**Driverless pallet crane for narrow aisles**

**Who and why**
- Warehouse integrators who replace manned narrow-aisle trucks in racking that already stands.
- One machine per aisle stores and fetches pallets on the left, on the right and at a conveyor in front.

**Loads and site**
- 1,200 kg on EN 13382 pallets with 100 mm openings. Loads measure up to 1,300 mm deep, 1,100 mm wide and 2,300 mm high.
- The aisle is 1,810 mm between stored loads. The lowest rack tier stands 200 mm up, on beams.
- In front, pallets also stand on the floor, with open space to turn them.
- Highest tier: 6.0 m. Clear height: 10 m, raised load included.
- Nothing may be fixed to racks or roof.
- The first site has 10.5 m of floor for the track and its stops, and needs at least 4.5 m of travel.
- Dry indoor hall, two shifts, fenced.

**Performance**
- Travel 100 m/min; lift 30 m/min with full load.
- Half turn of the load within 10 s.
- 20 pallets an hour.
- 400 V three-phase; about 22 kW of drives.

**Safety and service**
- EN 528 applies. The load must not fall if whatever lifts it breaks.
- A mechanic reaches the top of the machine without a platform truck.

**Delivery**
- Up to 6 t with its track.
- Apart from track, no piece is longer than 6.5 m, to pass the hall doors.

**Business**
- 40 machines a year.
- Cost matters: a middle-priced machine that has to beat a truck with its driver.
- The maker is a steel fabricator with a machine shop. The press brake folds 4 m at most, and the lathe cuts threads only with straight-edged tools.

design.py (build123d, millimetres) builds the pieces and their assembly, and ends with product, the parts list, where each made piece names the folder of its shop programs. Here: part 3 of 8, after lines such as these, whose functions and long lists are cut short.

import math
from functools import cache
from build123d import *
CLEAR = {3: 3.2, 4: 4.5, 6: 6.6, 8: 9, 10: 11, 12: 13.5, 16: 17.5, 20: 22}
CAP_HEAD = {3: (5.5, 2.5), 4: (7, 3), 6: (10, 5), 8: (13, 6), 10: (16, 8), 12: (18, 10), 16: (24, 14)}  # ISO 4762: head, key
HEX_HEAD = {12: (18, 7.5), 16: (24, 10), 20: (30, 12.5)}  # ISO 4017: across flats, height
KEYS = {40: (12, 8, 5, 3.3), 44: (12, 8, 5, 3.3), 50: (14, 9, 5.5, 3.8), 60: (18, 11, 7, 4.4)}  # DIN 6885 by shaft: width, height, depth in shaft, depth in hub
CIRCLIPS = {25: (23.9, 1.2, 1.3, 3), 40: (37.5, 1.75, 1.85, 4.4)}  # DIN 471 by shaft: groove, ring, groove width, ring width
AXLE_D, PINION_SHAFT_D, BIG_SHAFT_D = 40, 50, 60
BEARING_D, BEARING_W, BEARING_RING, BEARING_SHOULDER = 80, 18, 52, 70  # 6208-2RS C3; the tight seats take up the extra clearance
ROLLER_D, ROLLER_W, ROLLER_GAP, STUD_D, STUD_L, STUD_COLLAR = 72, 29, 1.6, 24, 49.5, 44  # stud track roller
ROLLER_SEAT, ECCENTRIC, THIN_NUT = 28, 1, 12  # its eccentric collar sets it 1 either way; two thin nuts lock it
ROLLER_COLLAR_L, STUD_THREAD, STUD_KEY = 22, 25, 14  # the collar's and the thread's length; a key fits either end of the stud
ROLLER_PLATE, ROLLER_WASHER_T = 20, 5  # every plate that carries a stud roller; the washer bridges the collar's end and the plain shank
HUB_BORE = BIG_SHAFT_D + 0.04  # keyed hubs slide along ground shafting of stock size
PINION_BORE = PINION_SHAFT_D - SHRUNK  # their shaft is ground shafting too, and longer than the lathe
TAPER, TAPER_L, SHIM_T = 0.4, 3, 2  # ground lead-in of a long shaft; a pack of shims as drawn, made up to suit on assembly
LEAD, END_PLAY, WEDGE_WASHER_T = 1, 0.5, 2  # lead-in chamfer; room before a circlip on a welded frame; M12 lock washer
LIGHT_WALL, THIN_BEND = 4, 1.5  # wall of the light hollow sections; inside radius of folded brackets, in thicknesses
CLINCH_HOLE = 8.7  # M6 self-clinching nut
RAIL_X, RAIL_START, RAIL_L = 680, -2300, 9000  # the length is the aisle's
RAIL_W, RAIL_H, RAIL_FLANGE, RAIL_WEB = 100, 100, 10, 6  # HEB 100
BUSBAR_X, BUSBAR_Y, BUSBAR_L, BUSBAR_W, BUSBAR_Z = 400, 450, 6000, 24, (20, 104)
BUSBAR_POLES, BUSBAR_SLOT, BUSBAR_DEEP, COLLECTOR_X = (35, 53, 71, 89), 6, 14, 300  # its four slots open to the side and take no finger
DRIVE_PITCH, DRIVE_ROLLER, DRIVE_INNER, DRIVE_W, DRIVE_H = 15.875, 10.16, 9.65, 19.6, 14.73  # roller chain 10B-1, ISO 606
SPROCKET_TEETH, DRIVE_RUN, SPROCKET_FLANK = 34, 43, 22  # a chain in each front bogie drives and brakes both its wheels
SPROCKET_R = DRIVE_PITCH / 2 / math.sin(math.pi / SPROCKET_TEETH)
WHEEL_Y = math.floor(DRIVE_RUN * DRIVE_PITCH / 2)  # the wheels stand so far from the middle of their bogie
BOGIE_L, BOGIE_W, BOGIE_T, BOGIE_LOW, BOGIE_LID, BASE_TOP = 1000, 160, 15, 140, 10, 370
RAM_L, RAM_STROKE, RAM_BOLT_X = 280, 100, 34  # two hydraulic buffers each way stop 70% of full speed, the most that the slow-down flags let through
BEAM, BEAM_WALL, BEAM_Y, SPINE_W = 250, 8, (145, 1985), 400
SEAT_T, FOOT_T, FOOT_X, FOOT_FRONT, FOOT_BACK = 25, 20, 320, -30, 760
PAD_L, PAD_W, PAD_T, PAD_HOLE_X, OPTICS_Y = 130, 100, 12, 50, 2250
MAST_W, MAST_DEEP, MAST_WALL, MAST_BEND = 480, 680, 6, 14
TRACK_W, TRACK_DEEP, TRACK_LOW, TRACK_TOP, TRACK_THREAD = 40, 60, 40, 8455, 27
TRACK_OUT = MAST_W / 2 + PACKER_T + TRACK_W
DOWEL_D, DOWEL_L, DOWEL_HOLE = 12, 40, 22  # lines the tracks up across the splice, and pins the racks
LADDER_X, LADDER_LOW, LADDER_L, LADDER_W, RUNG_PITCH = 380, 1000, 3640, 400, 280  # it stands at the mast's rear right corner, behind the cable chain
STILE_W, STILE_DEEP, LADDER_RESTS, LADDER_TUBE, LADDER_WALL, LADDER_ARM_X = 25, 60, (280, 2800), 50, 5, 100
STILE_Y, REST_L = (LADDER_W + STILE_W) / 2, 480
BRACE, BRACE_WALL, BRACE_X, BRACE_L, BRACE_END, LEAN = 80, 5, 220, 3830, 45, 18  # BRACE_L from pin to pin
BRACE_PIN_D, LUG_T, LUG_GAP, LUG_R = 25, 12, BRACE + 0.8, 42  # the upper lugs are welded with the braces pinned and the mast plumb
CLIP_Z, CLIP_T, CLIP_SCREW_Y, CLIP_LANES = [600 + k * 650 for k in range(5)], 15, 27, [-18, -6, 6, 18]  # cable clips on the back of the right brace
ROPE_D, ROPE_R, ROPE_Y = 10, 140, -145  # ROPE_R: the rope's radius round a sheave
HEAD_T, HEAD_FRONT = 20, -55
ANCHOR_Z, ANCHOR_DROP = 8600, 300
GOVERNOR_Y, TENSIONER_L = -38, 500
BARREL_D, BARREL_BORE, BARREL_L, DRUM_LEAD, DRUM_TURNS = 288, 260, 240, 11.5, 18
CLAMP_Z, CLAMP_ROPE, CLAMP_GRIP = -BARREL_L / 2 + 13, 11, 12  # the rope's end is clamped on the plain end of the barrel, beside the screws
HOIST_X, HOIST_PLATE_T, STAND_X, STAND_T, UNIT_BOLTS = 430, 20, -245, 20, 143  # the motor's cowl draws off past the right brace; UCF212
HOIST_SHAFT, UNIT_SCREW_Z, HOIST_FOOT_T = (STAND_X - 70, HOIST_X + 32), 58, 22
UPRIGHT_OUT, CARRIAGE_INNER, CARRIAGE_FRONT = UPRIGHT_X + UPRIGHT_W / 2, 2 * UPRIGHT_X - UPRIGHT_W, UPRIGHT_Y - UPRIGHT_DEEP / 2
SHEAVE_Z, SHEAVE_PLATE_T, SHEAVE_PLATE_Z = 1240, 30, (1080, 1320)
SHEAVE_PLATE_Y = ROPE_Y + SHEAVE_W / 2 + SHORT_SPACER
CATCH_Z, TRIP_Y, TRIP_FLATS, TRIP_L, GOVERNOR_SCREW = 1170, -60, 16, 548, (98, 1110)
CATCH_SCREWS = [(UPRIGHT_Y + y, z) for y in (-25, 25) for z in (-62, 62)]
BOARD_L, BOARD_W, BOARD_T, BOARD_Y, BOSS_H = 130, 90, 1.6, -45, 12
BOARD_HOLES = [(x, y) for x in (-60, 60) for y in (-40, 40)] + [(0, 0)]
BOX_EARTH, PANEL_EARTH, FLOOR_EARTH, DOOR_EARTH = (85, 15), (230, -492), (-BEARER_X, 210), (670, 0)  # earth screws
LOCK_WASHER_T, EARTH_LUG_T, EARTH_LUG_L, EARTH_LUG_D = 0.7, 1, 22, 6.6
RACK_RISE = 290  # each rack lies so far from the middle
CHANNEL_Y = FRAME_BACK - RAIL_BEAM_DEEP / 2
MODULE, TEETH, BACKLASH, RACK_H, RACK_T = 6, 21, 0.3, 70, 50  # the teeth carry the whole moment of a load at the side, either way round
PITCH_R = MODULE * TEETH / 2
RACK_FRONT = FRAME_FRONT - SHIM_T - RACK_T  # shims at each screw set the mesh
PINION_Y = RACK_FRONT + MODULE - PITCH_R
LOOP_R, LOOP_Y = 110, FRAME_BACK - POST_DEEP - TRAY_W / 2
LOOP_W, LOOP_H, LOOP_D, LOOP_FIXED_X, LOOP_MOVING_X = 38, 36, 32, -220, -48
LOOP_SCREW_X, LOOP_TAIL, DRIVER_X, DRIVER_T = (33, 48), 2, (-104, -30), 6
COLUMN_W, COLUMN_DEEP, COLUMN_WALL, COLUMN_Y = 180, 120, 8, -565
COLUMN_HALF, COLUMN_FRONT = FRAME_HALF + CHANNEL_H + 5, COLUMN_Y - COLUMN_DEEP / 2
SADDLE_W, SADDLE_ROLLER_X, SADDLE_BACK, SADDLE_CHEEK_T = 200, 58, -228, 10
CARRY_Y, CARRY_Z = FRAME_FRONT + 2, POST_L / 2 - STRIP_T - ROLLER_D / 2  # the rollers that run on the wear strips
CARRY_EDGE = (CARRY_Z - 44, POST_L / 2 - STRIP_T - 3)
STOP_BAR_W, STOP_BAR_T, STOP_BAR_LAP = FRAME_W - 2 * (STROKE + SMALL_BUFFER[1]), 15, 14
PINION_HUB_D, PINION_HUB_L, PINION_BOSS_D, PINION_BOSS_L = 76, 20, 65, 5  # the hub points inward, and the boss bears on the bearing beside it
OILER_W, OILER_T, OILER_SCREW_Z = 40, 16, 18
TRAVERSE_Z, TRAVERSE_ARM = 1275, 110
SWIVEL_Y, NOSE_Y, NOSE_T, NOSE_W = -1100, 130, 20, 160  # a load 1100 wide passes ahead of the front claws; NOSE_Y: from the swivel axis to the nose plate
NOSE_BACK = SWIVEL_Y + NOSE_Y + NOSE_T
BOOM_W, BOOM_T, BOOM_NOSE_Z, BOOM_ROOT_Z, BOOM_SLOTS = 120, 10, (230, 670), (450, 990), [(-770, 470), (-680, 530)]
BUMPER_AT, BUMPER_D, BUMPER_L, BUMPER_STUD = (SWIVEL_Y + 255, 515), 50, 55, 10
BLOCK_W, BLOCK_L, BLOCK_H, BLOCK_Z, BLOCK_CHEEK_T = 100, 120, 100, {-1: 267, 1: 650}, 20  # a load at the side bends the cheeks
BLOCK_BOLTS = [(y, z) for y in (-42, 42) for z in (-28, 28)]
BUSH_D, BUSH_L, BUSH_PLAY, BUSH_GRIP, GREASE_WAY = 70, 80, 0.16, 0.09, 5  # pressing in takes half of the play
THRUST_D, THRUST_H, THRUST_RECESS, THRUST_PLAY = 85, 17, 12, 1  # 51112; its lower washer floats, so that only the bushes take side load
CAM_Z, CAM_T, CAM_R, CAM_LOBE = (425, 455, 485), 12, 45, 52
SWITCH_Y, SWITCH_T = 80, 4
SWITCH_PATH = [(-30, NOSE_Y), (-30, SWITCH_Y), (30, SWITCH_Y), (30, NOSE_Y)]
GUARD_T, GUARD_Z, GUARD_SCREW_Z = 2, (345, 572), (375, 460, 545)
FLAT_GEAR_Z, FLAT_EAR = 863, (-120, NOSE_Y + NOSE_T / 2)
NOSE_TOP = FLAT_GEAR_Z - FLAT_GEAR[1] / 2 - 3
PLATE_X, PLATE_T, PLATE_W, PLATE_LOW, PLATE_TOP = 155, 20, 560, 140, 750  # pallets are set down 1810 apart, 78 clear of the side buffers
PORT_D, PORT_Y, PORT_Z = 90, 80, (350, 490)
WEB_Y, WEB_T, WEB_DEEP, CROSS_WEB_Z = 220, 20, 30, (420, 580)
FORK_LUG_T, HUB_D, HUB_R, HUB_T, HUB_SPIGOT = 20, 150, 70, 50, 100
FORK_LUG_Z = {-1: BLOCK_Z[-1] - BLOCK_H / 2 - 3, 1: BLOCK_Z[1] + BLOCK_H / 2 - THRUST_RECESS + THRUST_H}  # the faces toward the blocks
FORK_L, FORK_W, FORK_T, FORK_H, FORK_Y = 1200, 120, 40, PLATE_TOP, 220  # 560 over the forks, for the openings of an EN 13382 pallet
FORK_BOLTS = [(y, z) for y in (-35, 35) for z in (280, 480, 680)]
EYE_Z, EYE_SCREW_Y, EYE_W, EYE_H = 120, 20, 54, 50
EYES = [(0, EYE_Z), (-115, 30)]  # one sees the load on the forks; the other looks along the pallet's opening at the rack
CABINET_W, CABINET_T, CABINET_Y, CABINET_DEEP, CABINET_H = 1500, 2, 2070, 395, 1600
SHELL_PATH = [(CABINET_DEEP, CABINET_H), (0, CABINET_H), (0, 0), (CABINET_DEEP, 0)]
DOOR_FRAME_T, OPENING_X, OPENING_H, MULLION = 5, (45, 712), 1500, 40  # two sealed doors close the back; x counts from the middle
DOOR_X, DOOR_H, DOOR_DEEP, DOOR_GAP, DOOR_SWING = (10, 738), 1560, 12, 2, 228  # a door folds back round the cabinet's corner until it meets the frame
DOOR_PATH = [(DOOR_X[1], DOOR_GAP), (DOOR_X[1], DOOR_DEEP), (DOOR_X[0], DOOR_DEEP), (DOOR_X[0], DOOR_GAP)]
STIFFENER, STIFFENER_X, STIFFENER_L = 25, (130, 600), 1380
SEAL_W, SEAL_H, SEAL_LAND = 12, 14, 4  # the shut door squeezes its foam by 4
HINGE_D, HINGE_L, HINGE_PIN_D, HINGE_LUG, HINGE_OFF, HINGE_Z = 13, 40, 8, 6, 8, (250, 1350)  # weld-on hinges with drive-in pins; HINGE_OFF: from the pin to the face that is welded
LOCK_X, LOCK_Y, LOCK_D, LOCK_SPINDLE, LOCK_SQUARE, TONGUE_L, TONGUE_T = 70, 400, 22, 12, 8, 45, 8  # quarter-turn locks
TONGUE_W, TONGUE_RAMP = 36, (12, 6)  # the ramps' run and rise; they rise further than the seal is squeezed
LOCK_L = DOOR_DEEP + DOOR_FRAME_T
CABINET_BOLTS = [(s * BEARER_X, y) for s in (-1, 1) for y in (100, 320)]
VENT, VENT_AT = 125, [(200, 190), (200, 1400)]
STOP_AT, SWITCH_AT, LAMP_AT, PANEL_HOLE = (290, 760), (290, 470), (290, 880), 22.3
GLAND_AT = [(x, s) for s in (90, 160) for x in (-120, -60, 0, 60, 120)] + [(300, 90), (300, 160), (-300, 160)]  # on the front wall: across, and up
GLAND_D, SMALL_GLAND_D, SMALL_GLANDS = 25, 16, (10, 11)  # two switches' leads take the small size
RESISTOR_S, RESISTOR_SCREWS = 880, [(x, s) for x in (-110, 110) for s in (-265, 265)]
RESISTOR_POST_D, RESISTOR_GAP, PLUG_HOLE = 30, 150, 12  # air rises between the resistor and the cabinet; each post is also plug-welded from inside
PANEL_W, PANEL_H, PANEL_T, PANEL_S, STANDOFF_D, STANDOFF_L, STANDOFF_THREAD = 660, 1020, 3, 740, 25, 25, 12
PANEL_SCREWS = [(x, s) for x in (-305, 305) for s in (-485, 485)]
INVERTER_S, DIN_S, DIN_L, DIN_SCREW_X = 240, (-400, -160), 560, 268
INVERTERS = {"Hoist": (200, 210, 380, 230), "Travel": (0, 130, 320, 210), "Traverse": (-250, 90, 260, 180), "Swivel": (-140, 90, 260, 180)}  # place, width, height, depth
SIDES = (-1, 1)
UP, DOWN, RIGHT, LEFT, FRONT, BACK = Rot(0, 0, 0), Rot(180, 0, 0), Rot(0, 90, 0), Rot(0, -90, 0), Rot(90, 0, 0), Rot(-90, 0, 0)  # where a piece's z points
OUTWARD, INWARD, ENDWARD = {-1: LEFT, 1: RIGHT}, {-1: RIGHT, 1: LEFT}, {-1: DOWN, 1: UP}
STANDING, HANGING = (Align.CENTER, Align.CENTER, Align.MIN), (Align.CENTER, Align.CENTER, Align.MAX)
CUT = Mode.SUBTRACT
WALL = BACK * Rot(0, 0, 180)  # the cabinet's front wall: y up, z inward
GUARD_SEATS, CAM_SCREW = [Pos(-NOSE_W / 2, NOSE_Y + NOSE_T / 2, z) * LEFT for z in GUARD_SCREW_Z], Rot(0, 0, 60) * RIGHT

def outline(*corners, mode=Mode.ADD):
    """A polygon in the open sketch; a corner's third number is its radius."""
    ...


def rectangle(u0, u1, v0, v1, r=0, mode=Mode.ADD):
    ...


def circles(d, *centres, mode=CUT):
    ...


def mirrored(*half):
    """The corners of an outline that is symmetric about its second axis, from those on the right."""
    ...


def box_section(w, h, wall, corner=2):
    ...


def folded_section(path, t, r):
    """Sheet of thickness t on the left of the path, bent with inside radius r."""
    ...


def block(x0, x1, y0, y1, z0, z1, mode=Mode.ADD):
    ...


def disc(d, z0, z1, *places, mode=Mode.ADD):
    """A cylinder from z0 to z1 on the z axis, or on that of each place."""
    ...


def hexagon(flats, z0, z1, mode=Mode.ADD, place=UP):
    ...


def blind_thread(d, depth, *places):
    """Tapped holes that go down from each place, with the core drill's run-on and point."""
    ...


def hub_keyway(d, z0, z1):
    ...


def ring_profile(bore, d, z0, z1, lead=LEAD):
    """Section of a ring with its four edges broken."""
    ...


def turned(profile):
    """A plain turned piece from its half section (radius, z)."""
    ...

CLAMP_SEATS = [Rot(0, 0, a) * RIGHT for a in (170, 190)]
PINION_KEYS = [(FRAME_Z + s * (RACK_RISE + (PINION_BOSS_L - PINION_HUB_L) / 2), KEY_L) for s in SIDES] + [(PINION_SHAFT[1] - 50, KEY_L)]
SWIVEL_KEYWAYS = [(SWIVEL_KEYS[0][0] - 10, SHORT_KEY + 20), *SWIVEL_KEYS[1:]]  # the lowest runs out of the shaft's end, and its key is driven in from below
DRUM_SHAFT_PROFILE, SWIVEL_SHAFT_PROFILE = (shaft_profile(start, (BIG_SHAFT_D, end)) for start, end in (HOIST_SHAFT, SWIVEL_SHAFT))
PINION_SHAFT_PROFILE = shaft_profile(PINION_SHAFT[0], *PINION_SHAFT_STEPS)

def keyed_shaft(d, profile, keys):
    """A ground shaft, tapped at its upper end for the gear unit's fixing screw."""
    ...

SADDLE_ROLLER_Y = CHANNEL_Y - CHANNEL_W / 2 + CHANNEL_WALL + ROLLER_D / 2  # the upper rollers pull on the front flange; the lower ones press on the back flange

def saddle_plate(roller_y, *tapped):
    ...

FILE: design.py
def make_saddle_top():
    return saddle_plate(SADDLE_ROLLER_Y, (0, TRAVERSE_ARM))


def make_saddle_bottom():
    return saddle_plate(2 * CHANNEL_Y - SADDLE_ROLLER_Y)


def make_carrying_plate():
    """Holds two rollers."""
    with BuildPart() as plate:
        with BuildSketch(Plane.XZ):
            rectangle(-COLUMN_W / 2, COLUMN_W / 2, *CARRY_EDGE)
            circles(ROLLER_SEAT, *((s * SADDLE_ROLLER_X, CARRY_Z) for s in SIDES))
        extrude(amount=ROLLER_PLATE)
    return plate.part


def make_stop_bar():
    """Ties the two carrying plates ahead of the traverse chain, and meets the buffers at the ends of the stroke."""
    with BuildPart() as bar:
        with BuildSketch():
            Rectangle(STOP_BAR_W, STOP_BAR_T)
        extrude(amount=CARRY_EDGE[0] + STOP_BAR_LAP, both=True)
    return bar.part


def make_saddle_cheek():
    """Ties the carrying plate to the column and covers a pinion; the right-hand ones carry the oilers."""
    clear = RACK_FRONT - 5
    with BuildPart() as plate:
        with BuildSketch(Plane.YZ):
            outline((CARRY_Y - 5, CARRY_EDGE[0]), (CARRY_Y - 5, CARRY_EDGE[1]), (clear, CARRY_EDGE[1], 4), (clear, COLUMN_HALF), (COLUMN_Y, COLUMN_HALF), (COLUMN_Y, CARRY_EDGE[0], 20))
            circles(CLEAR[6], *((PINION_Y, RACK_RISE + s * OILER_SCREW_Z) for s in SIDES))
        extrude(amount=SADDLE_CHEEK_T / 2, both=True)
    return plate.part


def make_chain_driver():
    """Lies under the upper carrying plate; the traverse chain's moving end hangs from it."""
    with BuildPart() as plate:
        with BuildSketch():
            rectangle(*DRIVER_X, CARRY_Y - ROLLER_PLATE, LOOP_Y + LOOP_W / 2, 4)
            circles(4, *((LOOP_MOVING_X - x, LOOP_Y) for x in LOOP_SCREW_X))
        extrude(amount=DRIVER_T)
    return plate.part


def make_boom_side():
    with BuildPart() as plate:
        with BuildSketch(Plane.YZ):
            outline((NOSE_BACK, BOOM_NOSE_Z[0]), (COLUMN_FRONT, BOOM_ROOT_Z[0]), (COLUMN_FRONT, BOOM_ROOT_Z[1]), (NOSE_BACK, BOOM_NOSE_Z[1]))
            with Locations(*BOOM_SLOTS):
                SlotOverall(70, 22, math.degrees(math.atan(boom_slope(0)[1])), mode=CUT)
        extrude(amount=BOOM_T / 2, both=True)
    return plate.part


BOSS_L = PLATE_X - BOOM_W / 2 - BUMPER_L


def make_bumper_boss():
    with BuildPart() as boss:
        disc(BUMPER_D, 0, BOSS_L)
        blind_thread(8, BUMPER_STUD + 3, Pos(0, 0, BOSS_L))
    return boss.part


def boom_slope(edge):
    """Length and gradient of the boom's lower (0) or upper (1) edge."""
    run, rise = COLUMN_FRONT - NOSE_BACK, BOOM_ROOT_Z[edge] - BOOM_NOSE_Z[edge]
    return math.hypot(run, rise), rise / run


def boom_flange(edge, inward):
    """Flat bar between the sides along an edge, mitred to the column and the nose plate; it lies along x."""
    length, slope = boom_slope(edge)
    skew = inward * BOOM_T * slope
    with BuildPart() as bar:
        with BuildSketch():
            outline((0, 0), (length, 0), (length + skew, inward * BOOM_T), (skew, inward * BOOM_T))
        extrude(amount=BOOM_W / 2 - BOOM_T, both=True)
    return bar.part


def boom_edge(edge):
    return Plane((0, NOSE_BACK, BOOM_NOSE_Z[edge]), x_dir=(0, COLUMN_FRONT - NOSE_BACK, BOOM_ROOT_Z[edge] - BOOM_NOSE_Z[edge]), z_dir=(1, 0, 0)).location


def make_boom_floor():
    return boom_flange(0, 1)


def make_boom_roof():
    return boom_flange(1, -1)


NOSE_THREAD, NOSE_EAR = {6: 12, 10: 20}, Pos(FLAT_EAR[0], NOSE_T / 2, NOSE_TOP)


def make_nose_blank():
    low, shoulder = BLOCK_Z[-1] - BLOCK_H / 2, BLOCK_Z[1] + BLOCK_H / 2
    with BuildPart() as plate:
        with BuildSketch(Plane.XZ):
            outline((NOSE_W / 2, low, 8), (NOSE_W / 2, shoulder), (BOOM_W / 2 + 5, NOSE_TOP), (FLAT_EAR[0] - 17, NOSE_TOP), (FLAT_EAR[0] - 17, NOSE_TOP - 40, 10), (-NOSE_W / 2, shoulder), (-NOSE_W / 2, low, 8))
        extrude(amount=-NOSE_T)
    return plate.part


def make_nose_plate():
    with BuildPart() as plate:
        add(make_nose_blank())
        blind_thread(10, NOSE_THREAD[10], NOSE_EAR)
        blind_thread(6, NOSE_THREAD[6], *(Pos(0, -NOSE_Y) * seat for seat in GUARD_SEATS))
    return plate.part


def make_block_cheek():
    """Widens toward the middle of the nose plate."""
    with BuildPart() as plate:
        with BuildSketch(Plane.YZ):
            outline((-BLOCK_L / 2 - 5, BLOCK_H / 2, 10), (-BLOCK_L / 2 - 5, -BLOCK_H / 2, 10), (BLOCK_L / 2, -BLOCK_H / 2), (NOSE_Y - 25, -BLOCK_H / 2 - 25), (NOSE_Y, -BLOCK_H / 2 - 25), (NOSE_Y, BLOCK_H / 2))
            circles(CLEAR[16], *BLOCK_BOLTS)
        extrude(amount=BLOCK_CHEEK_T / 2, both=True)
    return plate.part


def make_block_shim():
    """The packs either side of a block bring its bush into line; the bolts are tightened with the shaft in place."""
    with BuildPart() as shim:
        with BuildSketch(Plane.YZ):
            RectangleRounded(BLOCK_L, BLOCK_H, 3)
            circles(CLEAR[16], *BLOCK_BOLTS)
        extrude(amount=SHIM_T / 2, both=True)
    return shim.part


BUSH_Z, BLOCK_THREAD = (BUSH_L - BLOCK_H) / 2, 23
BLOCK_SEATS, NIPPLE_SEAT = [Pos(s * BLOCK_W / 2, y, z) * OUTWARD[s] for s in SIDES for y, z in BLOCK_BOLTS], Pos(0, -BLOCK_L / 2, BUSH_Z) * FRONT


def make_swivel_block():
    """The recess in the top takes the thrust bearing; the nipple in the front greases the bush."""
    with BuildPart() as piece:
        Box(BLOCK_W, BLOCK_L, BLOCK_H)
        disc(BUSH_D, -BLOCK_H / 2, BLOCK_H / 2, mode=CUT)
        chamfer(piece.edges().filter_by(GeomType.CIRCLE).sort_by(Axis.Z)[0], LEAD)
        disc(THRUST_D + THRUST_PLAY, BLOCK_H / 2 - THRUST_RECESS, BLOCK_H / 2, mode=CUT)
        blind_thread(16, BLOCK_THREAD, *BLOCK_SEATS)
        disc(6, -BLOCK_L / 2, 0, NIPPLE_SEAT, mode=CUT)
    return piece.part

BUSH = ring_profile(BIG_SHAFT_D + BUSH_PLAY, BUSH_D + BUSH_GRIP, -BUSH_L / 2, BUSH_L / 2)


def make_swivel_bush():
    with BuildPart() as bush:
        add(turned(BUSH))
        disc(GREASE_WAY, 0, BUSH_D, FRONT, mode=CUT)
    return bush.part


def make_switch_bracket():
    with BuildPart() as bracket:
        with BuildSketch():
            folded_section(SWITCH_PATH, SWITCH_T, THIN_BEND * SWITCH_T)
        extrude(amount=50, both=True)
        disc(12, 0, SWITCH_T, *(Pos(0, SWITCH_Y, z - CAM_Z[1]) * BACK for z in CAM_Z), mode=CUT)
    return bracket.part


GUARD_BACK = NOSE_Y + NOSE_T + 4
GUARD_PATH = [(NOSE_W / 2, GUARD_BACK), (NOSE_W / 2, -NOSE_W / 2), (-NOSE_W / 2, -NOSE_W / 2), (-NOSE_W / 2, GUARD_BACK)]


def make_shaft_guard():
    """Straddles the nose plate and is screwed to it on the side that the fork plate leaves open."""
    with BuildPart() as guard:
        with BuildSketch(Plane.XY.offset(GUARD_Z[0])):
            for r, mode in ((NOSE_W / 2 + GUARD_T, Mode.ADD), (NOSE_W / 2, CUT)):
                Circle(r, mode=mode)
                rectangle(-r, r, 0, GUARD_BACK, mode=mode)
        extrude(amount=GUARD_Z[1] - GUARD_Z[0])
        disc(CLEAR[6], 0, GUARD_T, *GUARD_SEATS, mode=CUT)
    return guard.part


PINION_TIP = PITCH_R + MODULE
PINION_ENDS = (-RACK_H / 2 - PINION_HUB_L, RACK_H / 2 + PINION_BOSS_L)
PINION_HUB, PINION_BOSS = (ring_profile(PINION_BORE, d, *PINION_ENDS) for d in (PINION_HUB_D, PINION_BOSS_D))
PINION_BLANK = [*PINION_HUB[:4], (PINION_HUB_D / 2, -RACK_H / 2), (PINION_TIP, -RACK_H / 2), (PINION_TIP, RACK_H / 2), (PINION_BOSS_D / 2, RACK_H / 2), *PINION_BOSS[4:]]


def make_pinion():
    pressure = math.radians(20)
    base, root = PITCH_R * math.cos(pressure), PITCH_R - 1.25 * MODULE
    roll = lambda r: math.tan(a := math.acos(base / max(r, base))) - a
    half_tooth = lambda r: math.degrees((math.pi * MODULE / 2 - BACKLASH) / (2 * PITCH_R) + roll(PITCH_R) - roll(r))
    radii = [root, *(base + (PINION_TIP + 0.2 - base) * k / 5 for k in range(6))]
    flank = [Vector(r, 0).rotate(Axis.Z, half_tooth(r)) for r in radii]
    other = [Vector(p.X, -p.Y).rotate(Axis.Z, 360 / TEETH) for p in flank]
    with BuildPart() as pinion:
        add(turned(PINION_BLANK))
        with BuildSketch(mode=Mode.PRIVATE) as gap:
            with BuildLine():
                Line(*flank[:2])
                Line(*other[:2])
                RadiusArc(flank[0], other[0], -root)
                Spline(*flank[1:])
                Spline(*other[1:])
                Polyline(flank[-1], (flank[-1] + other[-1]) * 0.55, other[-1])
            make_face()
            fillet(gap.vertices().sort_by_distance((0, 0, 0))[:2], 0.5 * MODULE)
        with BuildSketch(Plane.XY.offset(-RACK_H / 2)):
            with PolarLocations(0, TEETH):
                add(gap.sketch)
        extrude(amount=RACK_H, mode=CUT)
        hub_keyway(PINION_SHAFT_D, *PINION_ENDS)
    return pinion.part


def make_pinion_shaft():
    return keyed_shaft(PINION_SHAFT_D, PINION_SHAFT_PROFILE, PINION_KEYS)


# ================================================================ fork carrier
def make_fork_plate():
    half = PLATE_W / 2
    with BuildPart() as plate:
        with BuildSketch(Plane.YZ):
            outline(*mirrored((60, EYE_Z - 30, 12), (60, PLATE_LOW, 10), (half, PLATE_LOW, 4), (half, PLATE_TOP, 4)))
            rectangle(EYES[1][0] - EYE_W / 2, EYES[1][0] + EYE_W / 2, EYES[1][1] - EYE_H / 2, PLATE_LOW + 70, 8)
            circles(PORT_D, *((s * PORT_Y, z) for s in SIDES for z in PORT_Z))
            circles(CLEAR[12], *((s * FORK_Y + y, z) for s in SIDES for y, z in FORK_BOLTS))
            circles(4, *((y + s * EYE_SCREW_Y, z) for y, z in EYES for s in SIDES))
        extrude(amount=PLATE_T)
    return plate.part


def make_fork_lug():
    wing, back = WEB_Y - WEB_T / 2, PLATE_X - WEB_DEEP
    with BuildPart() as plate:
        with BuildSketch():
            outline((0, -HUB_D / 2), (back, -HUB_D / 2, 50), (back, -wing), (PLATE_X, -wing), (PLATE_X, wing), (back, wing), (back, HUB_D / 2, 50), (0, HUB_D / 2))
            Circle(HUB_D / 2)
            circles(HUB_SPIGOT + 0.4, (0, 0))
        extrude(amount=FORK_LUG_T)
    return plate.part


FORK_HUB = [(HUB_BORE / 2, LEAD), (HUB_BORE / 2 + LEAD, 0), (HUB_SPIGOT / 2 - LEAD, 0), (HUB_SPIGOT / 2, LEAD), (HUB_SPIGOT / 2, FORK_LUG_T), (HUB_R, FORK_LUG_T), (HUB_R, FORK_LUG_T + HUB_T - 2),
            (HUB_R - 2, FORK_LUG_T + HUB_T), (HUB_BORE / 2 + LEAD, FORK_LUG_T + HUB_T), (HUB_BORE / 2, FORK_LUG_T + HUB_T - LEAD)]
HUB_SCREWS = [Pos(0, 0, FORK_LUG_T + HUB_T / 2) * way for way in (RIGHT, BACK)]  # one bears on the key, one on the shaft
KEY_TOP = BIG_SHAFT_D / 2 + KEYS[BIG_SHAFT_D][1] - KEYS[BIG_SHAFT_D][2]


def make_fork_hub():
    with BuildPart() as hub:
        add(turned(FORK_HUB))
        hub_keyway(BIG_SHAFT_D, 0, FORK_LUG_T + HUB_T)
        disc(12, 0, HUB_D, *HUB_SCREWS, mode=CUT)
    return hub.part


def make_upright_web():
    with BuildPart() as bar:
        block(-WEB_DEEP, 0, -WEB_T / 2, WEB_T / 2, FORK_LUG_Z[-1] - FORK_LUG_T, FORK_LUG_Z[1] + FORK_LUG_T)
    return bar.part


def make_cross_web():
    with BuildPart() as bar:
        block(-WEB_DEEP, 0, WEB_T / 2 - WEB_Y, WEB_Y - WEB_T / 2, -WEB_T / 2, WEB_T / 2)
    return bar.part


def make_swivel_shaft():
    return keyed_shaft(BIG_SHAFT_D, SWIVEL_SHAFT_PROFILE, SWIVEL_KEYWAYS)


def make_cam_blank():
    """Its lobe passes a proximity switch at one of the three working positions."""
    with BuildPart() as cam:
        with BuildSketch():
            Circle(CAM_R)
            outline((0, -16), (CAM_R - 4, -16), (CAM_LOBE, -8), (CAM_LOBE, 8), (CAM_R - 4, 16), (0, 16))
            circles(BIG_SHAFT_D + 0.3, (0, 0))
        extrude(amount=CAM_T / 2, both=True)
    return cam.part


def make_cam_ring():
    with BuildPart() as cam:
        add(make_cam_blank())
        disc(6, 0, CAM_LOBE, CAM_SCREW, mode=CUT)
    return cam.part


# ================================================================ cabinet
def make_cabinet_shell():
    """Floor, front wall and roof."""
    with BuildPart() as shell:
        with BuildSketch(Plane.YZ):
            folded_section(SHELL_PATH, CABINET_T, CABINET_T)
        extrude(amount=CABINET_W / 2 - CABINET_T, both=True)
        disc(CLEAR[8], -1, 5, *(Pos(*at) for at in CABINET_BOLTS), mode=CUT)
        disc(CLEAR[6], -1, 5, Pos(*FLOOR_EARTH), mode=CUT)
        for k, at in enumerate(GLAND_AT):
            disc((SMALL_GLAND_D if k in SMALL_GLANDS else GLAND_D) + 0.2, -1, 5, WALL * Pos(*at), mode=CUT)
        disc(PLUG_HOLE, -1, 5, *(WALL * Pos(x, RESISTOR_S + s) for x, s in RESISTOR_SCREWS), mode=CUT)
    return shell.part


def cabinet_side(*controls):
    with BuildPart() as plate:
        with BuildSketch(Plane.YZ):
            outline((CABINET_DEEP, CABINET_H), (0, CABINET_H, 2 * CABINET_T), (0, 0, 2 * CABINET_T), (CABINET_DEEP, 0))
            with Locations(*VENT_AT):
                Rectangle(VENT, VENT, mode=CUT)
            if controls:
                circles(PANEL_HOLE, *controls)
        extrude(amount=CABINET_T / 2, both=True)
    return plate.part


def make_cabinet_left_side():
    return cabinet_side()


def make_cabinet_right_side():
    return cabinet_side(STOP_AT, SWITCH_AT, LAMP_AT)


def make_door_frame():
    with BuildPart() as plate:
        with BuildSketch():
            RectangleRounded(CABINET_W, CABINET_H, CABINET_T)
            for s in SIDES:
                rectangle(*(s * x for x in OPENING_X), -OPENING_H / 2, OPENING_H / 2, 10, CUT)
        extrude(amount=-DOOR_FRAME_T)
    return plate.part


def light_tube(size, length):
    with BuildPart() as tube:
        with BuildSketch(Plane.XZ):
            box_section(size, size, CABINET_T)
        extrude(amount=length / 2, both=True)
    return tube.part


def make_mullion():
    return light_tube(MULLION, DOOR_H)


def make_door_stiffener():
    return light_tube(STIFFENER, STIFFENER_L)


def make_cabinet_door():
    """z = 0 is the face of the door frame; turned over, the right door is the left one."""
    with BuildPart() as door:
        with BuildSketch(Plane.XZ):
            folded_section(DOOR_PATH, CABINET_T, CABINET_T)
        extrude(amount=DOOR_H / 2, both=True)
        disc(PANEL_HOLE, 0, DOOR_DEEP, *(Pos(LOCK_X, s * LOCK_Y) for s in SIDES), mode=CUT)
        disc(CLEAR[6], 0, DOOR_DEEP, Pos(*DOOR_EARTH), mode=CUT)
    return door.part


def make_standoff():
    with BuildPart() as boss:
        disc(STANDOFF_D, 0, STANDOFF_L)
        blind_thread(8, STANDOFF_THREAD, Pos(0, 0, STANDOFF_L))
    return boss.part


def make_resistor_post():
    with BuildPart() as post:
        disc(RESISTOR_POST_D, 0, RESISTOR_GAP)
        blind_thread(6, STANDOFF_THREAD, Pos(0, 0, RESISTOR_GAP))
    return post.part


INVERTER_SCREWS = [(x, INVERTER_S + s * (h / 2 + 10)) for x, _, h, _ in INVERTERS.values() for s in SIDES]
DIN_SCREWS = [(s * DIN_SCREW_X, y) for y in DIN_S for s in SIDES]
PANEL_NUTS = [*INVERTER_SCREWS, *DIN_SCREWS, PANEL_EARTH]


def make_mounting_plate():
    with BuildPart() as plate:
        with BuildSketch():
            RectangleRounded(PANEL_W, PANEL_H, 8)
            circles(CLEAR[8], *PANEL_SCREWS)
            circles(CLINCH_HOLE, *PANEL_NUTS)
        extrude(amount=PANEL_T)
    return plate.part


def make_sensor_board():
    with BuildPart() as board:
        with BuildSketch():
            Rectangle(BOARD_L, BOARD_W)
            circles(CLEAR[3], *BOARD_HOLES)
        extrude(amount=BOARD_T)
    return board.part


# ================================================================ standard parts
@cache
def make_cap_screw(d, length):
    head, key = CAP_HEAD[d]
    with BuildPart() as screw:
        disc(head, 0, d)
        disc(d, -length, 0)
        hexagon(key, 0.45 * d, d, CUT)
    return screw.part


@cache
def make_hex_bolt(d, length):
    flats, height = HEX_HEAD[d]
    with BuildPart() as bolt:
        hexagon(flats, 0, height)
        disc(d, -length, 0)
    return bolt.part


@cache
def make_button_screw(length):
    """ISO 7380 M6."""
    with BuildPart() as screw:
        add(turned([(0, -length), (3, -length), (3, 0), (5.25, 0), (5.25, 0.6), (4, 2.3), (2.5, 3.3), (0, 3.3)]))
        hexagon(4, 1.2, 3.3, CUT)
    return screw.part


def make_countersunk_screw(length):
    """ISO 10642 M12."""
    with BuildPart() as screw:
        add(turned([(0, -length), (6, -length), (6, -7.44), (13.44, 0), (0, 0)]))
        hexagon(8, -4.5, 0, CUT)
    return screw.part


def make_set_screw(d, length):
    with BuildPart() as screw:
        add(turned([(0, -length), (0.3 * d, -length), (d / 2, 0.2 * d - length), (d / 2, 0), (0, 0)]))
        hexagon(d / 2, -0.5 * d, 0, CUT)
    return screw.part


def make_nut(d, flats, height):
    with BuildPart() as nut:
        hexagon(flats, 0, height)
        disc(d, 0, height, mode=CUT)
    return nut.part


def make_lock_nut():
    """ISO 7040 M12, with its nylon ring."""
    with BuildPart() as nut:
        hexagon(18, 0, 10.8)
        disc(16.9, 10.8, 14.4)
        disc(12, 0, 14.4, mode=CUT)
    return nut.part


def make_wedge_washer():
    """A pair for M12."""
    return turned([(6.5, 0), (9.75, 0), (9.75, WEDGE_WASHER_T), (6.5, WEDGE_WASHER_T)])


def make_washer(bore, d, t):
    return turned([(bore / 2, 0), (d / 2, 0), (d / 2, t), (bore / 2, t)])


def make_lock_washer():
    """DIN 6798 A6, pressed flat."""
    with BuildPart() as washer:
        with BuildSketch():
            Circle(5.5)
            Circle(3.2, mode=CUT)
            with PolarLocations(5.5, 12):
                Rectangle(2, 0.6, mode=CUT)
        extrude(amount=LOCK_WASHER_T)
    return washer.part


def make_earth_lug():
    """Ring lug for M6; the wire comes in along -y."""
    with BuildPart() as lug:
        disc(12, 0, EARTH_LUG_T)
        block(-3, 3, 0, 12, 0, EARTH_LUG_T)
        disc(EARTH_LUG_D, 10, EARTH_LUG_L, Pos(0, 0, EARTH_LUG_D / 2 + 0.2) * BACK)
        disc(6.4, 0, EARTH_LUG_T, mode=CUT)
    return lug.part


def make_clinch_nut():
    return turned([(3, -0.9), (CLINCH_HOLE / 2, -0.9), (CLINCH_HOLE / 2, 0), (5.5, 0), (5.5, 4), (3, 4)])


@cache
def make_key(d, length):
    """Its underside lies on the keyway's floor in a shaft along z."""
    width, height, depth, _ = KEYS[d]
    with BuildPart() as key:
        with BuildSketch(Plane.YZ.offset(d / 2 - depth)):
            SlotOverall(length, width, rotation=90)
        extrude(amount=height)
    return key.part


@cache
def make_circlip(d):
    groove, t, _, width = CIRCLIPS[d]
    with BuildPart() as clip:
        with BuildSketch():
            circles(groove + 1.6 * width, (0, 0.2 * width), mode=Mode.ADD)
            rectangle(-1.8 * width, 1.8 * width, -groove / 2 - 1.3 * width, 0, 1)
            circles(groove, (0, 0))
            rectangle(-0.6 * width, 0.6 * width, -groove, 0, mode=CUT)
            circles(0.55 * width, *((s * 1.2 * width, -groove / 2 - 0.7 * width) for s in SIDES))
        extrude(amount=t)
    return clip.part


@cache
def make_bearing_inner_ring(bore=AXLE_D, d=BEARING_RING, width=BEARING_W):
    return turned(ring_profile(bore, d, -width / 2, width / 2, 0.5))


@cache
def make_bearing_outer_ring(ring=BEARING_RING, d=BEARING_D, width=BEARING_W, shoulder=BEARING_SHOULDER):
    """With its balls and seals."""
    half, seal = width / 2, shoulder / 2 - 1
    return turned([(ring / 2 + 0.05, 1 - half), (seal, 1 - half), (seal, -half), *ring_profile(0, d, -half, half)[2:6], (seal, half), (seal, half - 1), (ring / 2 + 0.05, half - 1)])


@cache
def make_roller_stud():
    """With its eccentric collar, which a key in either end turns."""
    with BuildPart() as stud:
        disc(STUD_COLLAR, 0, ROLLER_GAP + ROLLER_W + 0.5)
        disc(STUD_D, -STUD_L, 0)
        disc(ROLLER_SEAT, -ROLLER_COLLAR_L, 0, Pos(-ECCENTRIC, 0))
        hexagon(STUD_KEY, ROLLER_W - 6, ROLLER_W + 5, CUT)
        hexagon(STUD_KEY, -STUD_L, 8 - STUD_L, CUT)
    return stud.part


@cache
def make_roller_ring():
    """Slightly crowned."""
    ring, middle = ring_profile(STUD_COLLAR + 0.1, ROLLER_D - 0.2, ROLLER_GAP, ROLLER_GAP + ROLLER_W), ROLLER_GAP + ROLLER_W / 2
    return turned([*ring[:4], (ROLLER_D / 2, middle - 3), (ROLLER_D / 2, middle + 3), *ring[4:]])


THRUST_BALL_BEARING_BORE = 60  # bore of the shaft washer
THRUST_BALL_BEARING_OD = 85  # outside diameter of the housing washer
THRUST_BALL_BEARING_H = 17  # height
THRUST_BALL_BEARING_HB = 62  # bore of the housing washer, clear of the shaft
THRUST_BALL_BEARING_R = 1  # smallest corner radius of the washers
THRUST_BALL_BEARING_BALL = 9.525  # ball diameter
THRUST_BALL_BEARING_N = 21  # balls


def thrust_ball_bearing_helper(bore, outside):
    with BuildPart() as washer:
        Cylinder(outside / 2, (THRUST_BALL_BEARING_H - 0.55 * THRUST_BALL_BEARING_BALL) / 2, align=(Align.CENTER, Align.CENTER, Align.MIN))
        Cylinder(bore / 2, THRUST_BALL_BEARING_H, mode=Mode.SUBTRACT)
        fillet(washer.edges().filter_by(GeomType.CIRCLE).group_by(Axis.Z)[0], THRUST_BALL_BEARING_R)
        with Locations((0, 0, THRUST_BALL_BEARING_H / 2 + 0.02 * THRUST_BALL_BEARING_BALL - 0.02)):
            Torus((THRUST_BALL_BEARING_BORE + THRUST_BALL_BEARING_OD) / 4, 0.52 * THRUST_BALL_BEARING_BALL, mode=Mode.SUBTRACT)  # the groove that the balls run in
    return washer.part


def make_thrust_ball_bearing_housing_washer():
    return thrust_ball_bearing_helper(THRUST_BALL_BEARING_HB, THRUST_BALL_BEARING_OD)


def make_thrust_ball_bearing_balls():
    with BuildPart() as balls:
        Cylinder((THRUST_BALL_BEARING_BORE + THRUST_BALL_BEARING_OD) / 4 + 0.58 * THRUST_BALL_BEARING_BALL, 0.35 * THRUST_BALL_BEARING_BALL)  # the cage
        Cylinder((THRUST_BALL_BEARING_BORE + THRUST_BALL_BEARING_OD) / 4 - 0.58 * THRUST_BALL_BEARING_BALL, THRUST_BALL_BEARING_H, mode=Mode.SUBTRACT)
        with PolarLocations((THRUST_BALL_BEARING_BORE + THRUST_BALL_BEARING_OD) / 4, THRUST_BALL_BEARING_N):
            Sphere(THRUST_BALL_BEARING_BALL / 2)
    return Pos(0, 0, THRUST_BALL_BEARING_H / 2) * balls.part


def make_thrust_ball_bearing_shaft_washer():
    return Location((0, 0, THRUST_BALL_BEARING_H), (180, 0, 0)) * thrust_ball_bearing_helper(THRUST_BALL_BEARING_BORE, THRUST_BALL_BEARING_OD - 0.2)


def make_bearing_unit_housing():
    """UCF212, with its outer ring."""
    with BuildPart() as housing:
        with BuildSketch():
            RectangleRounded(175, 175, 16)
            with GridLocations(UNIT_BOLTS, UNIT_BOLTS, 2, 2):
                Circle(9.5, mode=CUT)
        extrude(amount=20)
        with Locations((0, 0, 20)):
            Cone(68, 62.5, 28, align=STANDING)
        disc(75.7, 0, 48, mode=CUT)
        disc(100, 0, 15, mode=CUT)
        disc(100, 43, 48, mode=CUT)
    return housing.part


GRUB_SEATS = [Pos(0, 0, UNIT_SCREW_Z) * Rot(0, 0, a) * RIGHT for a in (-60, 60)]


def make_bearing_unit_ring():
    with BuildPart() as ring:
        add(turned(ring_profile(BIG_SHAFT_D, 75.6, 3.6, 68.7, 0.6)))
        disc(10, 0, 40, *GRUB_SEATS, mode=CUT)
    return ring.part


@cache
def make_buffer(d, height, stud, length, tip=None):
    """Rubber on a steel plate with one stud; tip makes it conical."""
    return turned([(0, -length), (stud / 2, -length), (stud / 2, 0), (d / 2, 0), (d / 2, 3), ((tip or d) / 2, height, d / 10), (0, height)])


def make_hydraulic_buffer():
    with BuildPart() as buffer:
        with BuildSketch():
            RectangleRounded(100, 70, 12)
            circles(CLEAR[12], (-RAM_BOLT_X, 0), (RAM_BOLT_X, 0))
        extrude(amount=BOGIE_T)
        disc(45, 0, RAM_L - RAM_STROKE - 18)
        disc(20, 0, RAM_L)
        disc(45, RAM_L - 18, RAM_L)
    return buffer.part


def make_rail():
    with BuildPart() as rail:
        with BuildSketch(Plane.XZ):
            outline(*mirrored((RAIL_W / 2, 0), (RAIL_W / 2, RAIL_FLANGE), (RAIL_WEB / 2, RAIL_FLANGE, 12), (RAIL_WEB / 2, RAIL_H - RAIL_FLANGE, 12), (RAIL_W / 2, RAIL_H - RAIL_FLANGE), (RAIL_W / 2, RAIL_H)))
        extrude(amount=-RAIL_L)
    return rail.part


def make_conductor_rail():
    """Its slots open toward -x; angle feet carry it clear of the floor."""
    with BuildPart() as rail:
        with BuildSketch(Plane.XZ):
            rectangle(0, BUSBAR_W, *BUSBAR_Z)
            for z in BUSBAR_POLES:
                rectangle(0, BUSBAR_DEEP, z - BUSBAR_SLOT / 2, z + BUSBAR_SLOT / 2, mode=CUT)
        extrude(amount=-BUSBAR_L)
        for y in range(250, BUSBAR_L, 1100):
            block(BUSBAR_W, BUSBAR_W + 5, y - 25, y + 25, 0, BUSBAR_Z[1] - 5)
            block(BUSBAR_W, BUSBAR_W + 65, y - 25, y + 25, 0, 5)
    return rail.part


def make_collector():
    """Hangs from its pad at z = 0: plate, terminal box and the arm's post."""
    with BuildPart() as collector:
        block(-PAD_L / 2, PAD_L / 2, -25, 25, -8, 0)
        block(-30, 30, -70, -20, -26, -2)
        disc(30, -86, 0)
        disc(44, -29.9, 0)
        disc(44, -86, -80.1)
        disc(CLEAR[8], -8, 0, Pos(-PAD_HOLE_X, 0), Pos(PAD_HOLE_X, 0), mode=CUT)
    return collector.part


def make_collector_arm():
    """Its spring presses four shoes into the conductor rail."""
    floor, reach = BASE_TOP - BEAM - PAD_T, BUSBAR_X - COLLECTOR_X
    with BuildPart() as arm:
        with BuildSketch(Plane.XY.offset(-70)):
            outline((-12, -5), (reach - 40, -225), (reach - 20, -205), (12, 5))
        extrude(amount=30)
        disc(50, -80, -30)
        block(reach - 35, reach - 18, -260, -160, BUSBAR_POLES[0] - 8 - floor, BUSBAR_POLES[-1] + 8 - floor)
        for z in BUSBAR_POLES:
            block(reach - 20, reach + BUSBAR_DEEP, -250, -170, z - 2 - floor, z + 2 - floor)
        disc(30.1, -80, -30, mode=CUT)
    return arm.part


def make_drive_chain():
    half = SPROCKET_TEETH // 2
    pins = [Vector(SPROCKET_R, WHEEL_Y * (2 * k / DRIVE_RUN - 1)) for k in range(DRIVE_RUN)] + [Vector(0, WHEEL_Y) + Vector(SPROCKET_R, 0).rotate(Axis.Z, 180 * k / half) for k in range(half)]
    with BuildPart() as chain:
        with BuildSketch():
            SlotCenterToCenter(2 * WHEEL_Y, 2 * SPROCKET_R + DRIVE_H, 90)
            SlotCenterToCenter(2 * WHEEL_Y, 2 * SPROCKET_R - DRIVE_H, 90, mode=CUT)
        extrude(amount=DRIVE_W / 2, both=True)
        block(-2 * SPROCKET_R, 2 * SPROCKET_R, -2 * WHEEL_Y, 2 * WHEEL_Y, -DRIVE_INNER / 2, DRIVE_INNER / 2, CUT)
        disc(DRIVE_ROLLER, -DRIVE_INNER / 2, DRIVE_INNER / 2, *(Pos(s * pin) for s in SIDES for pin in pins))
    return chain.part


def make_ladder():
    """Its back lies on x = 0; the fall-arrest rail runs up the middle of the rungs."""
    with BuildPart() as ladder:
        with BuildSketch():
            with Locations(*((STILE_DEEP / 2, s * STILE_Y) for s in SIDES)):
                Rectangle(STILE_DEEP, STILE_W)
                Rectangle(STILE_DEEP - 4, STILE_W - 4, mode=CUT)
            outline(*((45 + v, u) for u, v in mirrored((20, 0), (20, 25), (17, 25), (17, 3))))
        extrude(amount=LADDER_L)
        with BuildSketch(Plane.XZ):
            with Locations((STILE_DEEP / 2, LADDER_L / 2)), GridLocations(0, RUNG_PITCH, 1, LADDER_L // RUNG_PITCH):
                Rectangle(30, 30)
                Rectangle(26, 26, mode=CUT)
        extrude(amount=LADDER_W / 2, both=True)
        seats = [Pos(0, s * STILE_Y, z) * RIGHT for s in SIDES for z in LADDER_RESTS]
        disc(16, 0, STILE_DEEP, *seats)  # crush sleeves
        disc(CLEAR[8], 0, STILE_DEEP, *seats, mode=CUT)
    return ladder.part


def make_door_seal():
    """Stuck to the door at z = 0, and drawn at its free height."""
    with BuildPart() as seal:
        with BuildSketch():
            for out, mode in ((SEAL_LAND + SEAL_W, Mode.ADD), (SEAL_LAND, CUT)):
                rectangle(OPENING_X[0] - out, OPENING_X[1] + out, -OPENING_H / 2 - out, OPENING_H / 2 + out, 10 + out, mode)
        extrude(amount=-SEAL_H)
    return seal.part


def knuckle(bore, end):
    """The lower (-1) or upper (1) half of a hinge; its lug is welded on at +x."""
    low, high = sorted((0, end * HINGE_L))
    with BuildPart() as half:
        disc(HINGE_D, low, high)
        block(0, HINGE_OFF, -HINGE_LUG / 2, HINGE_LUG / 2, low, high)
        disc(bore, low, high, mode=CUT)
    return half.part


def make_frame_knuckle():
    return knuckle(HINGE_PIN_D - 0.02, -1)


def make_door_knuckle():
    return knuckle(HINGE_PIN_D + 0.1, 1)


def make_hinge_pin():
    seat = HINGE_L + 0.5
    with BuildPart() as pin:
        disc(HINGE_PIN_D, -HINGE_L / 2, seat)
        disc(HINGE_D - 1, seat, seat + 3)
        chamfer(pin.edges().sort_by(Axis.Z)[0], LEAD)
    return pin.part


def make_door_lock():
    """The barrel of a quarter-turn lock; its collar lies on the door at z = 0."""
    with BuildPart() as barrel:
        disc(LOCK_D + 6, 0, 4)
        disc(LOCK_D, -LOCK_L, 0)
        disc(LOCK_SPINDLE, -LOCK_L, 4, mode=CUT)
    return barrel.part


def make_lock_knob():
    half, end = LOCK_SQUARE / 2, 0.5 - LOCK_L - TONGUE_T
    with BuildPart() as knob:
        with BuildSketch(Plane.XZ):
            rectangle(-22, 22, 8, 28, 5)
        extrude(amount=3, both=True)
        disc(LOCK_D, 4, 10)
        disc(LOCK_SPINDLE - 0.1, -LOCK_L, 4)
        block(-half, half, -half, half, end, -LOCK_L)
        disc(6, end, end + STANDOFF_THREAD, mode=CUT)
    return knob.part


def make_lock_tongue():
    """Its ramped edges draw the door on to the seal as it turns in behind the door frame."""
    with BuildPart() as tongue:
        block(-TONGUE_L, TONGUE_W / 2, -TONGUE_W / 2, TONGUE_W / 2, -TONGUE_T, 0)
        top = tongue.faces().sort_by(Axis.Z)[-1]
        chamfer(top.edges().sort_by(Axis.X)[:3], *TONGUE_RAMP, reference=top)
        with BuildSketch():
            Rectangle(LOCK_SQUARE + 0.1, LOCK_SQUARE + 0.1)
        extrude(amount=-TONGUE_T, mode=CUT)
    return tongue.part


OILER_FEET = [Pos(0, 0, s * OILER_SCREW_Z) * LEFT for s in SIDES]


def make_oiler():
    """Its back lies on x = 0."""
    with BuildPart() as oiler:
        block(-OILER_T, 0, -OILER_W / 2, OILER_W / 2, -RACK_H / 2, RACK_H / 2)
        disc(6, 0, STANDOFF_THREAD, *OILER_FEET, mode=CUT)
    return oiler.part


def make_oiler_felt():
    """It wipes the tips of the pinion's teeth."""
    with BuildPart() as felt:
        block(PINION_TIP - 0.5 - COLUMN_W / 2, -OILER_T, -12, 12, -RACK_H / 2, RACK_H / 2)
    return felt.part


def make_dowel():
    return turned([(0, 0), *ring_profile(0, DOWEL_D, 0, DOWEL_L, 1.2)[2:6], (0, DOWEL_L)])


def make_optical_unit(height):
    """Looks along +y."""
    with BuildPart() as unit:
        with BuildSketch(Plane.YZ):
            outline((-75, 8), (75, 8), (75, height, 10), (-40, height, 20), (-75, height - 30, 10))
        extrude(amount=36, both=True)
        block(-PAD_L / 2 + 3, PAD_L / 2 - 3, -30, 30, 0, 8)
        disc(50, 0, 90, Pos(0, 0, height - 42) * BACK)
        disc(42, 84, 90, Pos(0, 0, height - 42) * BACK, mode=CUT)
        disc(16, 0, 92, Pos(0, 0, 35) * FRONT)  # M12 plug
        disc(CLEAR[8], 0, 8, Pos(-PAD_HOLE_X, 0), Pos(PAD_HOLE_X, 0), mode=CUT)
    return unit.part


def make_rope_anchor():
    """Eye, load cell and wedge socket; the pin's hole is the origin."""
    with BuildPart() as anchor:
        with BuildSketch(Plane.YZ):
            outline(*mirrored((30, -175, 5), (30, 32, 25)))
            circles(BRACE_PIN_D + 0.2, (0, 0))
        extrude(amount=BRACE / 2, both=True)
        with BuildSketch(Plane.XZ):
            outline(*mirrored((22, -ANCHOR_DROP, 5), (38, -170)))
        extrude(amount=12, both=True)
        block(-14, 14, -40, 40, -150, -60, CUT)
        disc(ROPE_D + 1, -ANCHOR_DROP, 90 - ANCHOR_DROP, mode=CUT)
    return anchor.part


def make_rope_clamp():
    """Curved to the barrel, about the drum's axis; its groove is 0.5 shallower than the rope."""
    with BuildPart() as clamp:
        with BuildSketch(Plane.XY.offset(-12.5)):
            rectangle(-BARREL_D / 2 - 20, -BARREL_D / 2 + 10, -42, 42)
            Circle(BARREL_D / 2 + 18, mode=Mode.INTERSECT)
            Circle(BARREL_D / 2, mode=CUT)
        extrude(amount=31.5)
        disc(BARREL_D + 2 * ROPE_D - 1, CLAMP_ROPE - ROPE_D / 2, CLAMP_ROPE + ROPE_D / 2, mode=CUT)
        disc(CLEAR[10], 0, BARREL_D, *CLAMP_SEATS, mode=CUT)
        disc(18, BARREL_D / 2 + CLAMP_GRIP, BARREL_D, *CLAMP_SEATS, mode=CUT)
    return clamp.part


def make_rope_tensioner():
    with BuildPart() as tensioner:
        disc(12, -FOOT_T + 2, TENSIONER_L)
        hexagon(18, 0, 10)
        disc(32, 120, 340)
    return tensioner.part


def make_rope_terminal():
    with BuildPart() as terminal:
        disc(12, -HEAD_T + 2, 70)
        hexagon(18, 0, 10)
    return terminal.part

def make_governor():
    """Stands on the back of the sheave plate at y = 0; the fixed rope runs through it."""
    back = SHEAVE_PLATE_Y + SHEAVE_PLATE_T
    with BuildPart() as governor:
        with BuildSketch(Plane.XZ):
            rectangle(-80, 80, -85, 30, 20)
        extrude(amount=-66)
        block(-115, 115, 0, 8, GOVERNOR_SCREW[1] - CATCH_Z - 20, GOVERNOR_SCREW[1] - CATCH_Z + 20)
        disc(10, -90, 40, Pos(0, GOVERNOR_Y - back), mode=CUT)
        hexagon(TRIP_FLATS + 0.2, -90, 90, CUT, Pos(0, TRIP_Y - back) * RIGHT)
        disc(CLEAR[10], 0, 8, *(Pos(s * GOVERNOR_SCREW[0], 0, GOVERNOR_SCREW[1] - CATCH_Z) * BACK for s in SIDES), mode=CUT)
    return governor.part


def make_right_safety_catch():
    """Its jaws stand 3 clear of the track and its wedge grips in a fall; x counts from the mast's middle."""
    inner = MAST_W / 2 + 10
    with BuildPart() as catch:
        with BuildSketch():
            outline((UPRIGHT_OUT, -185), (UPRIGHT_OUT + 20, -185), (UPRIGHT_OUT + 20, -100), (UPRIGHT_OUT + 45, -75), (UPRIGHT_OUT + 45, 100, 15), (inner, 100), (inner, TRACK_DEEP + 3), (TRACK_OUT + 3, TRACK_DEEP + 3),
                    (TRACK_OUT + 3, -3), (inner, -3), (inner, -75), (UPRIGHT_OUT, -75))
        extrude(amount=65, both=True)
        block(UPRIGHT_OUT, UPRIGHT_OUT + 20, -185, -95, -80, 80)
        disc(CLEAR[12], 0, 20, *(Pos(UPRIGHT_OUT, y, z) * RIGHT for y, z in CATCH_SCREWS), mode=CUT)
        hexagon(TRIP_FLATS + 0.2, 0, TRIP_L / 2 + 0.2, CUT, Pos(0, TRIP_Y) * RIGHT)
    return catch.part


def make_left_safety_catch():
    with BuildPart() as catch:
        add(make_right_safety_catch())
        mirror(about=Plane.YZ, mode=Mode.REPLACE)
    return catch.part


def make_cable_clip():
    """A split block for four cables that run along x."""
    with BuildPart() as clip:
        block(-12, 12, -CLIP_SCREW_Y - 7, CLIP_SCREW_Y + 7, 0, CLIP_T)
        disc(10, -12, 12, *(Pos(0, lane, 7) * RIGHT for lane in CLIP_LANES), mode=CUT)
        disc(CLEAR[4], 0, CLIP_T, *(Pos(0, s * CLIP_SCREW_Y) for s in SIDES), mode=CUT)
    return clip.part


def make_chain_end():
    """End bracket of the cable chain: screwed down at z = 0, the chain leaves along -y."""
    with BuildPart() as bracket:
        block(-33, 33, -30, 56, 0, 6)
        block(-33, 33, -60, -20, 0, 74)
        block(-27, 27, -60, -20, 12, 68, CUT)
        disc(CLEAR[8], 0, 6, Pos(0, 0), Pos(0, 40), mode=CUT)
    return bracket.part


def make_chain_bend(radius, width, height, wall):
    """The links that form the loop of a cable chain; their two mouths look up from z = 0."""
    with BuildPart() as bend:
        with BuildSketch(Plane.XZ.offset(-width / 2)):
            Circle(radius + height / 2)
            Circle(radius - height / 2, mode=CUT)
            rectangle(-2 * radius, 2 * radius, 0, 2 * radius, mode=CUT)
        extrude(amount=width)
        with BuildSketch(Plane.XZ):
            Circle(radius + height / 2 - wall)
            Circle(radius - height / 2 + wall, mode=CUT)
            with PolarLocations(radius, 7, 180 + 90 / 7, 180):
                Rectangle(height + 10, height / 2)
        extrude(amount=width / 2 - wall, both=True, mode=CUT)
    return bend.part


def make_loop_end():
    """End bracket of the traverse chain: screwed down at z = 0, the chain leaves along -x."""
    with BuildPart() as bracket:
        block(0, 25, -LOOP_W / 2, LOOP_W / 2, 0, LOOP_H)
        block(0, LOOP_SCREW_X[1] + 7, -LOOP_W / 2, LOOP_W / 2, 0, LOOP_TAIL)
        block(0, 25, 3 - LOOP_W / 2, LOOP_W / 2 - 3, LOOP_TAIL, LOOP_H - LOOP_TAIL, CUT)
        disc(CLEAR[4], 0, LOOP_TAIL, *(Pos(x, 0) for x in LOOP_SCREW_X), mode=CUT)
    return bracket.part


def make_fork():
    with BuildPart() as fork:
        with BuildSketch(Plane.XZ):
            outline((0, 0, 55), (FORK_T + 600, 0), (FORK_T + FORK_L, FORK_T - 12), (FORK_T + FORK_L, FORK_T), (FORK_T, FORK_T, 20), (FORK_T, FORK_H, 6), (0, FORK_H))
        extrude(amount=FORK_W / 2, both=True)
        with BuildSketch():
            outline((0, -FORK_W), (FORK_L - 180, -FORK_W), (FORK_T + FORK_L, -25, 20), (FORK_T + FORK_L, 25, 20), (FORK_L - 180, FORK_W), (0, FORK_W))
        extrude(amount=FORK_H, mode=Mode.INTERSECT)
        with Locations(*(Pos(FORK_T, y, z) * RIGHT for y, z in FORK_BOLTS)):
            CounterSinkHole(CLEAR[12] / 2, 13.44, FORK_T, 90)
    return fork.part


GREASE_NIPPLE_D = 6  # thread, major diameter
GREASE_NIPPLE_DEEP = 5.5  # length of the thread
GREASE_NIPPLE_AF = 7  # hexagon, across flats
GREASE_NIPPLE_BODY = 3  # height of the hexagon
GREASE_NIPPLE_ANGLE = 0  # the head's lean from the thread's axis
GREASE_NIPPLE_Z = 3  # height at which the head's axis leaves the thread's
GREASE_NIPPLE_OUT = 0  # along the head's axis to its foot
GREASE_NIPPLE_HEAD = 6.5  # diameter of the head's bead, which the coupler grips
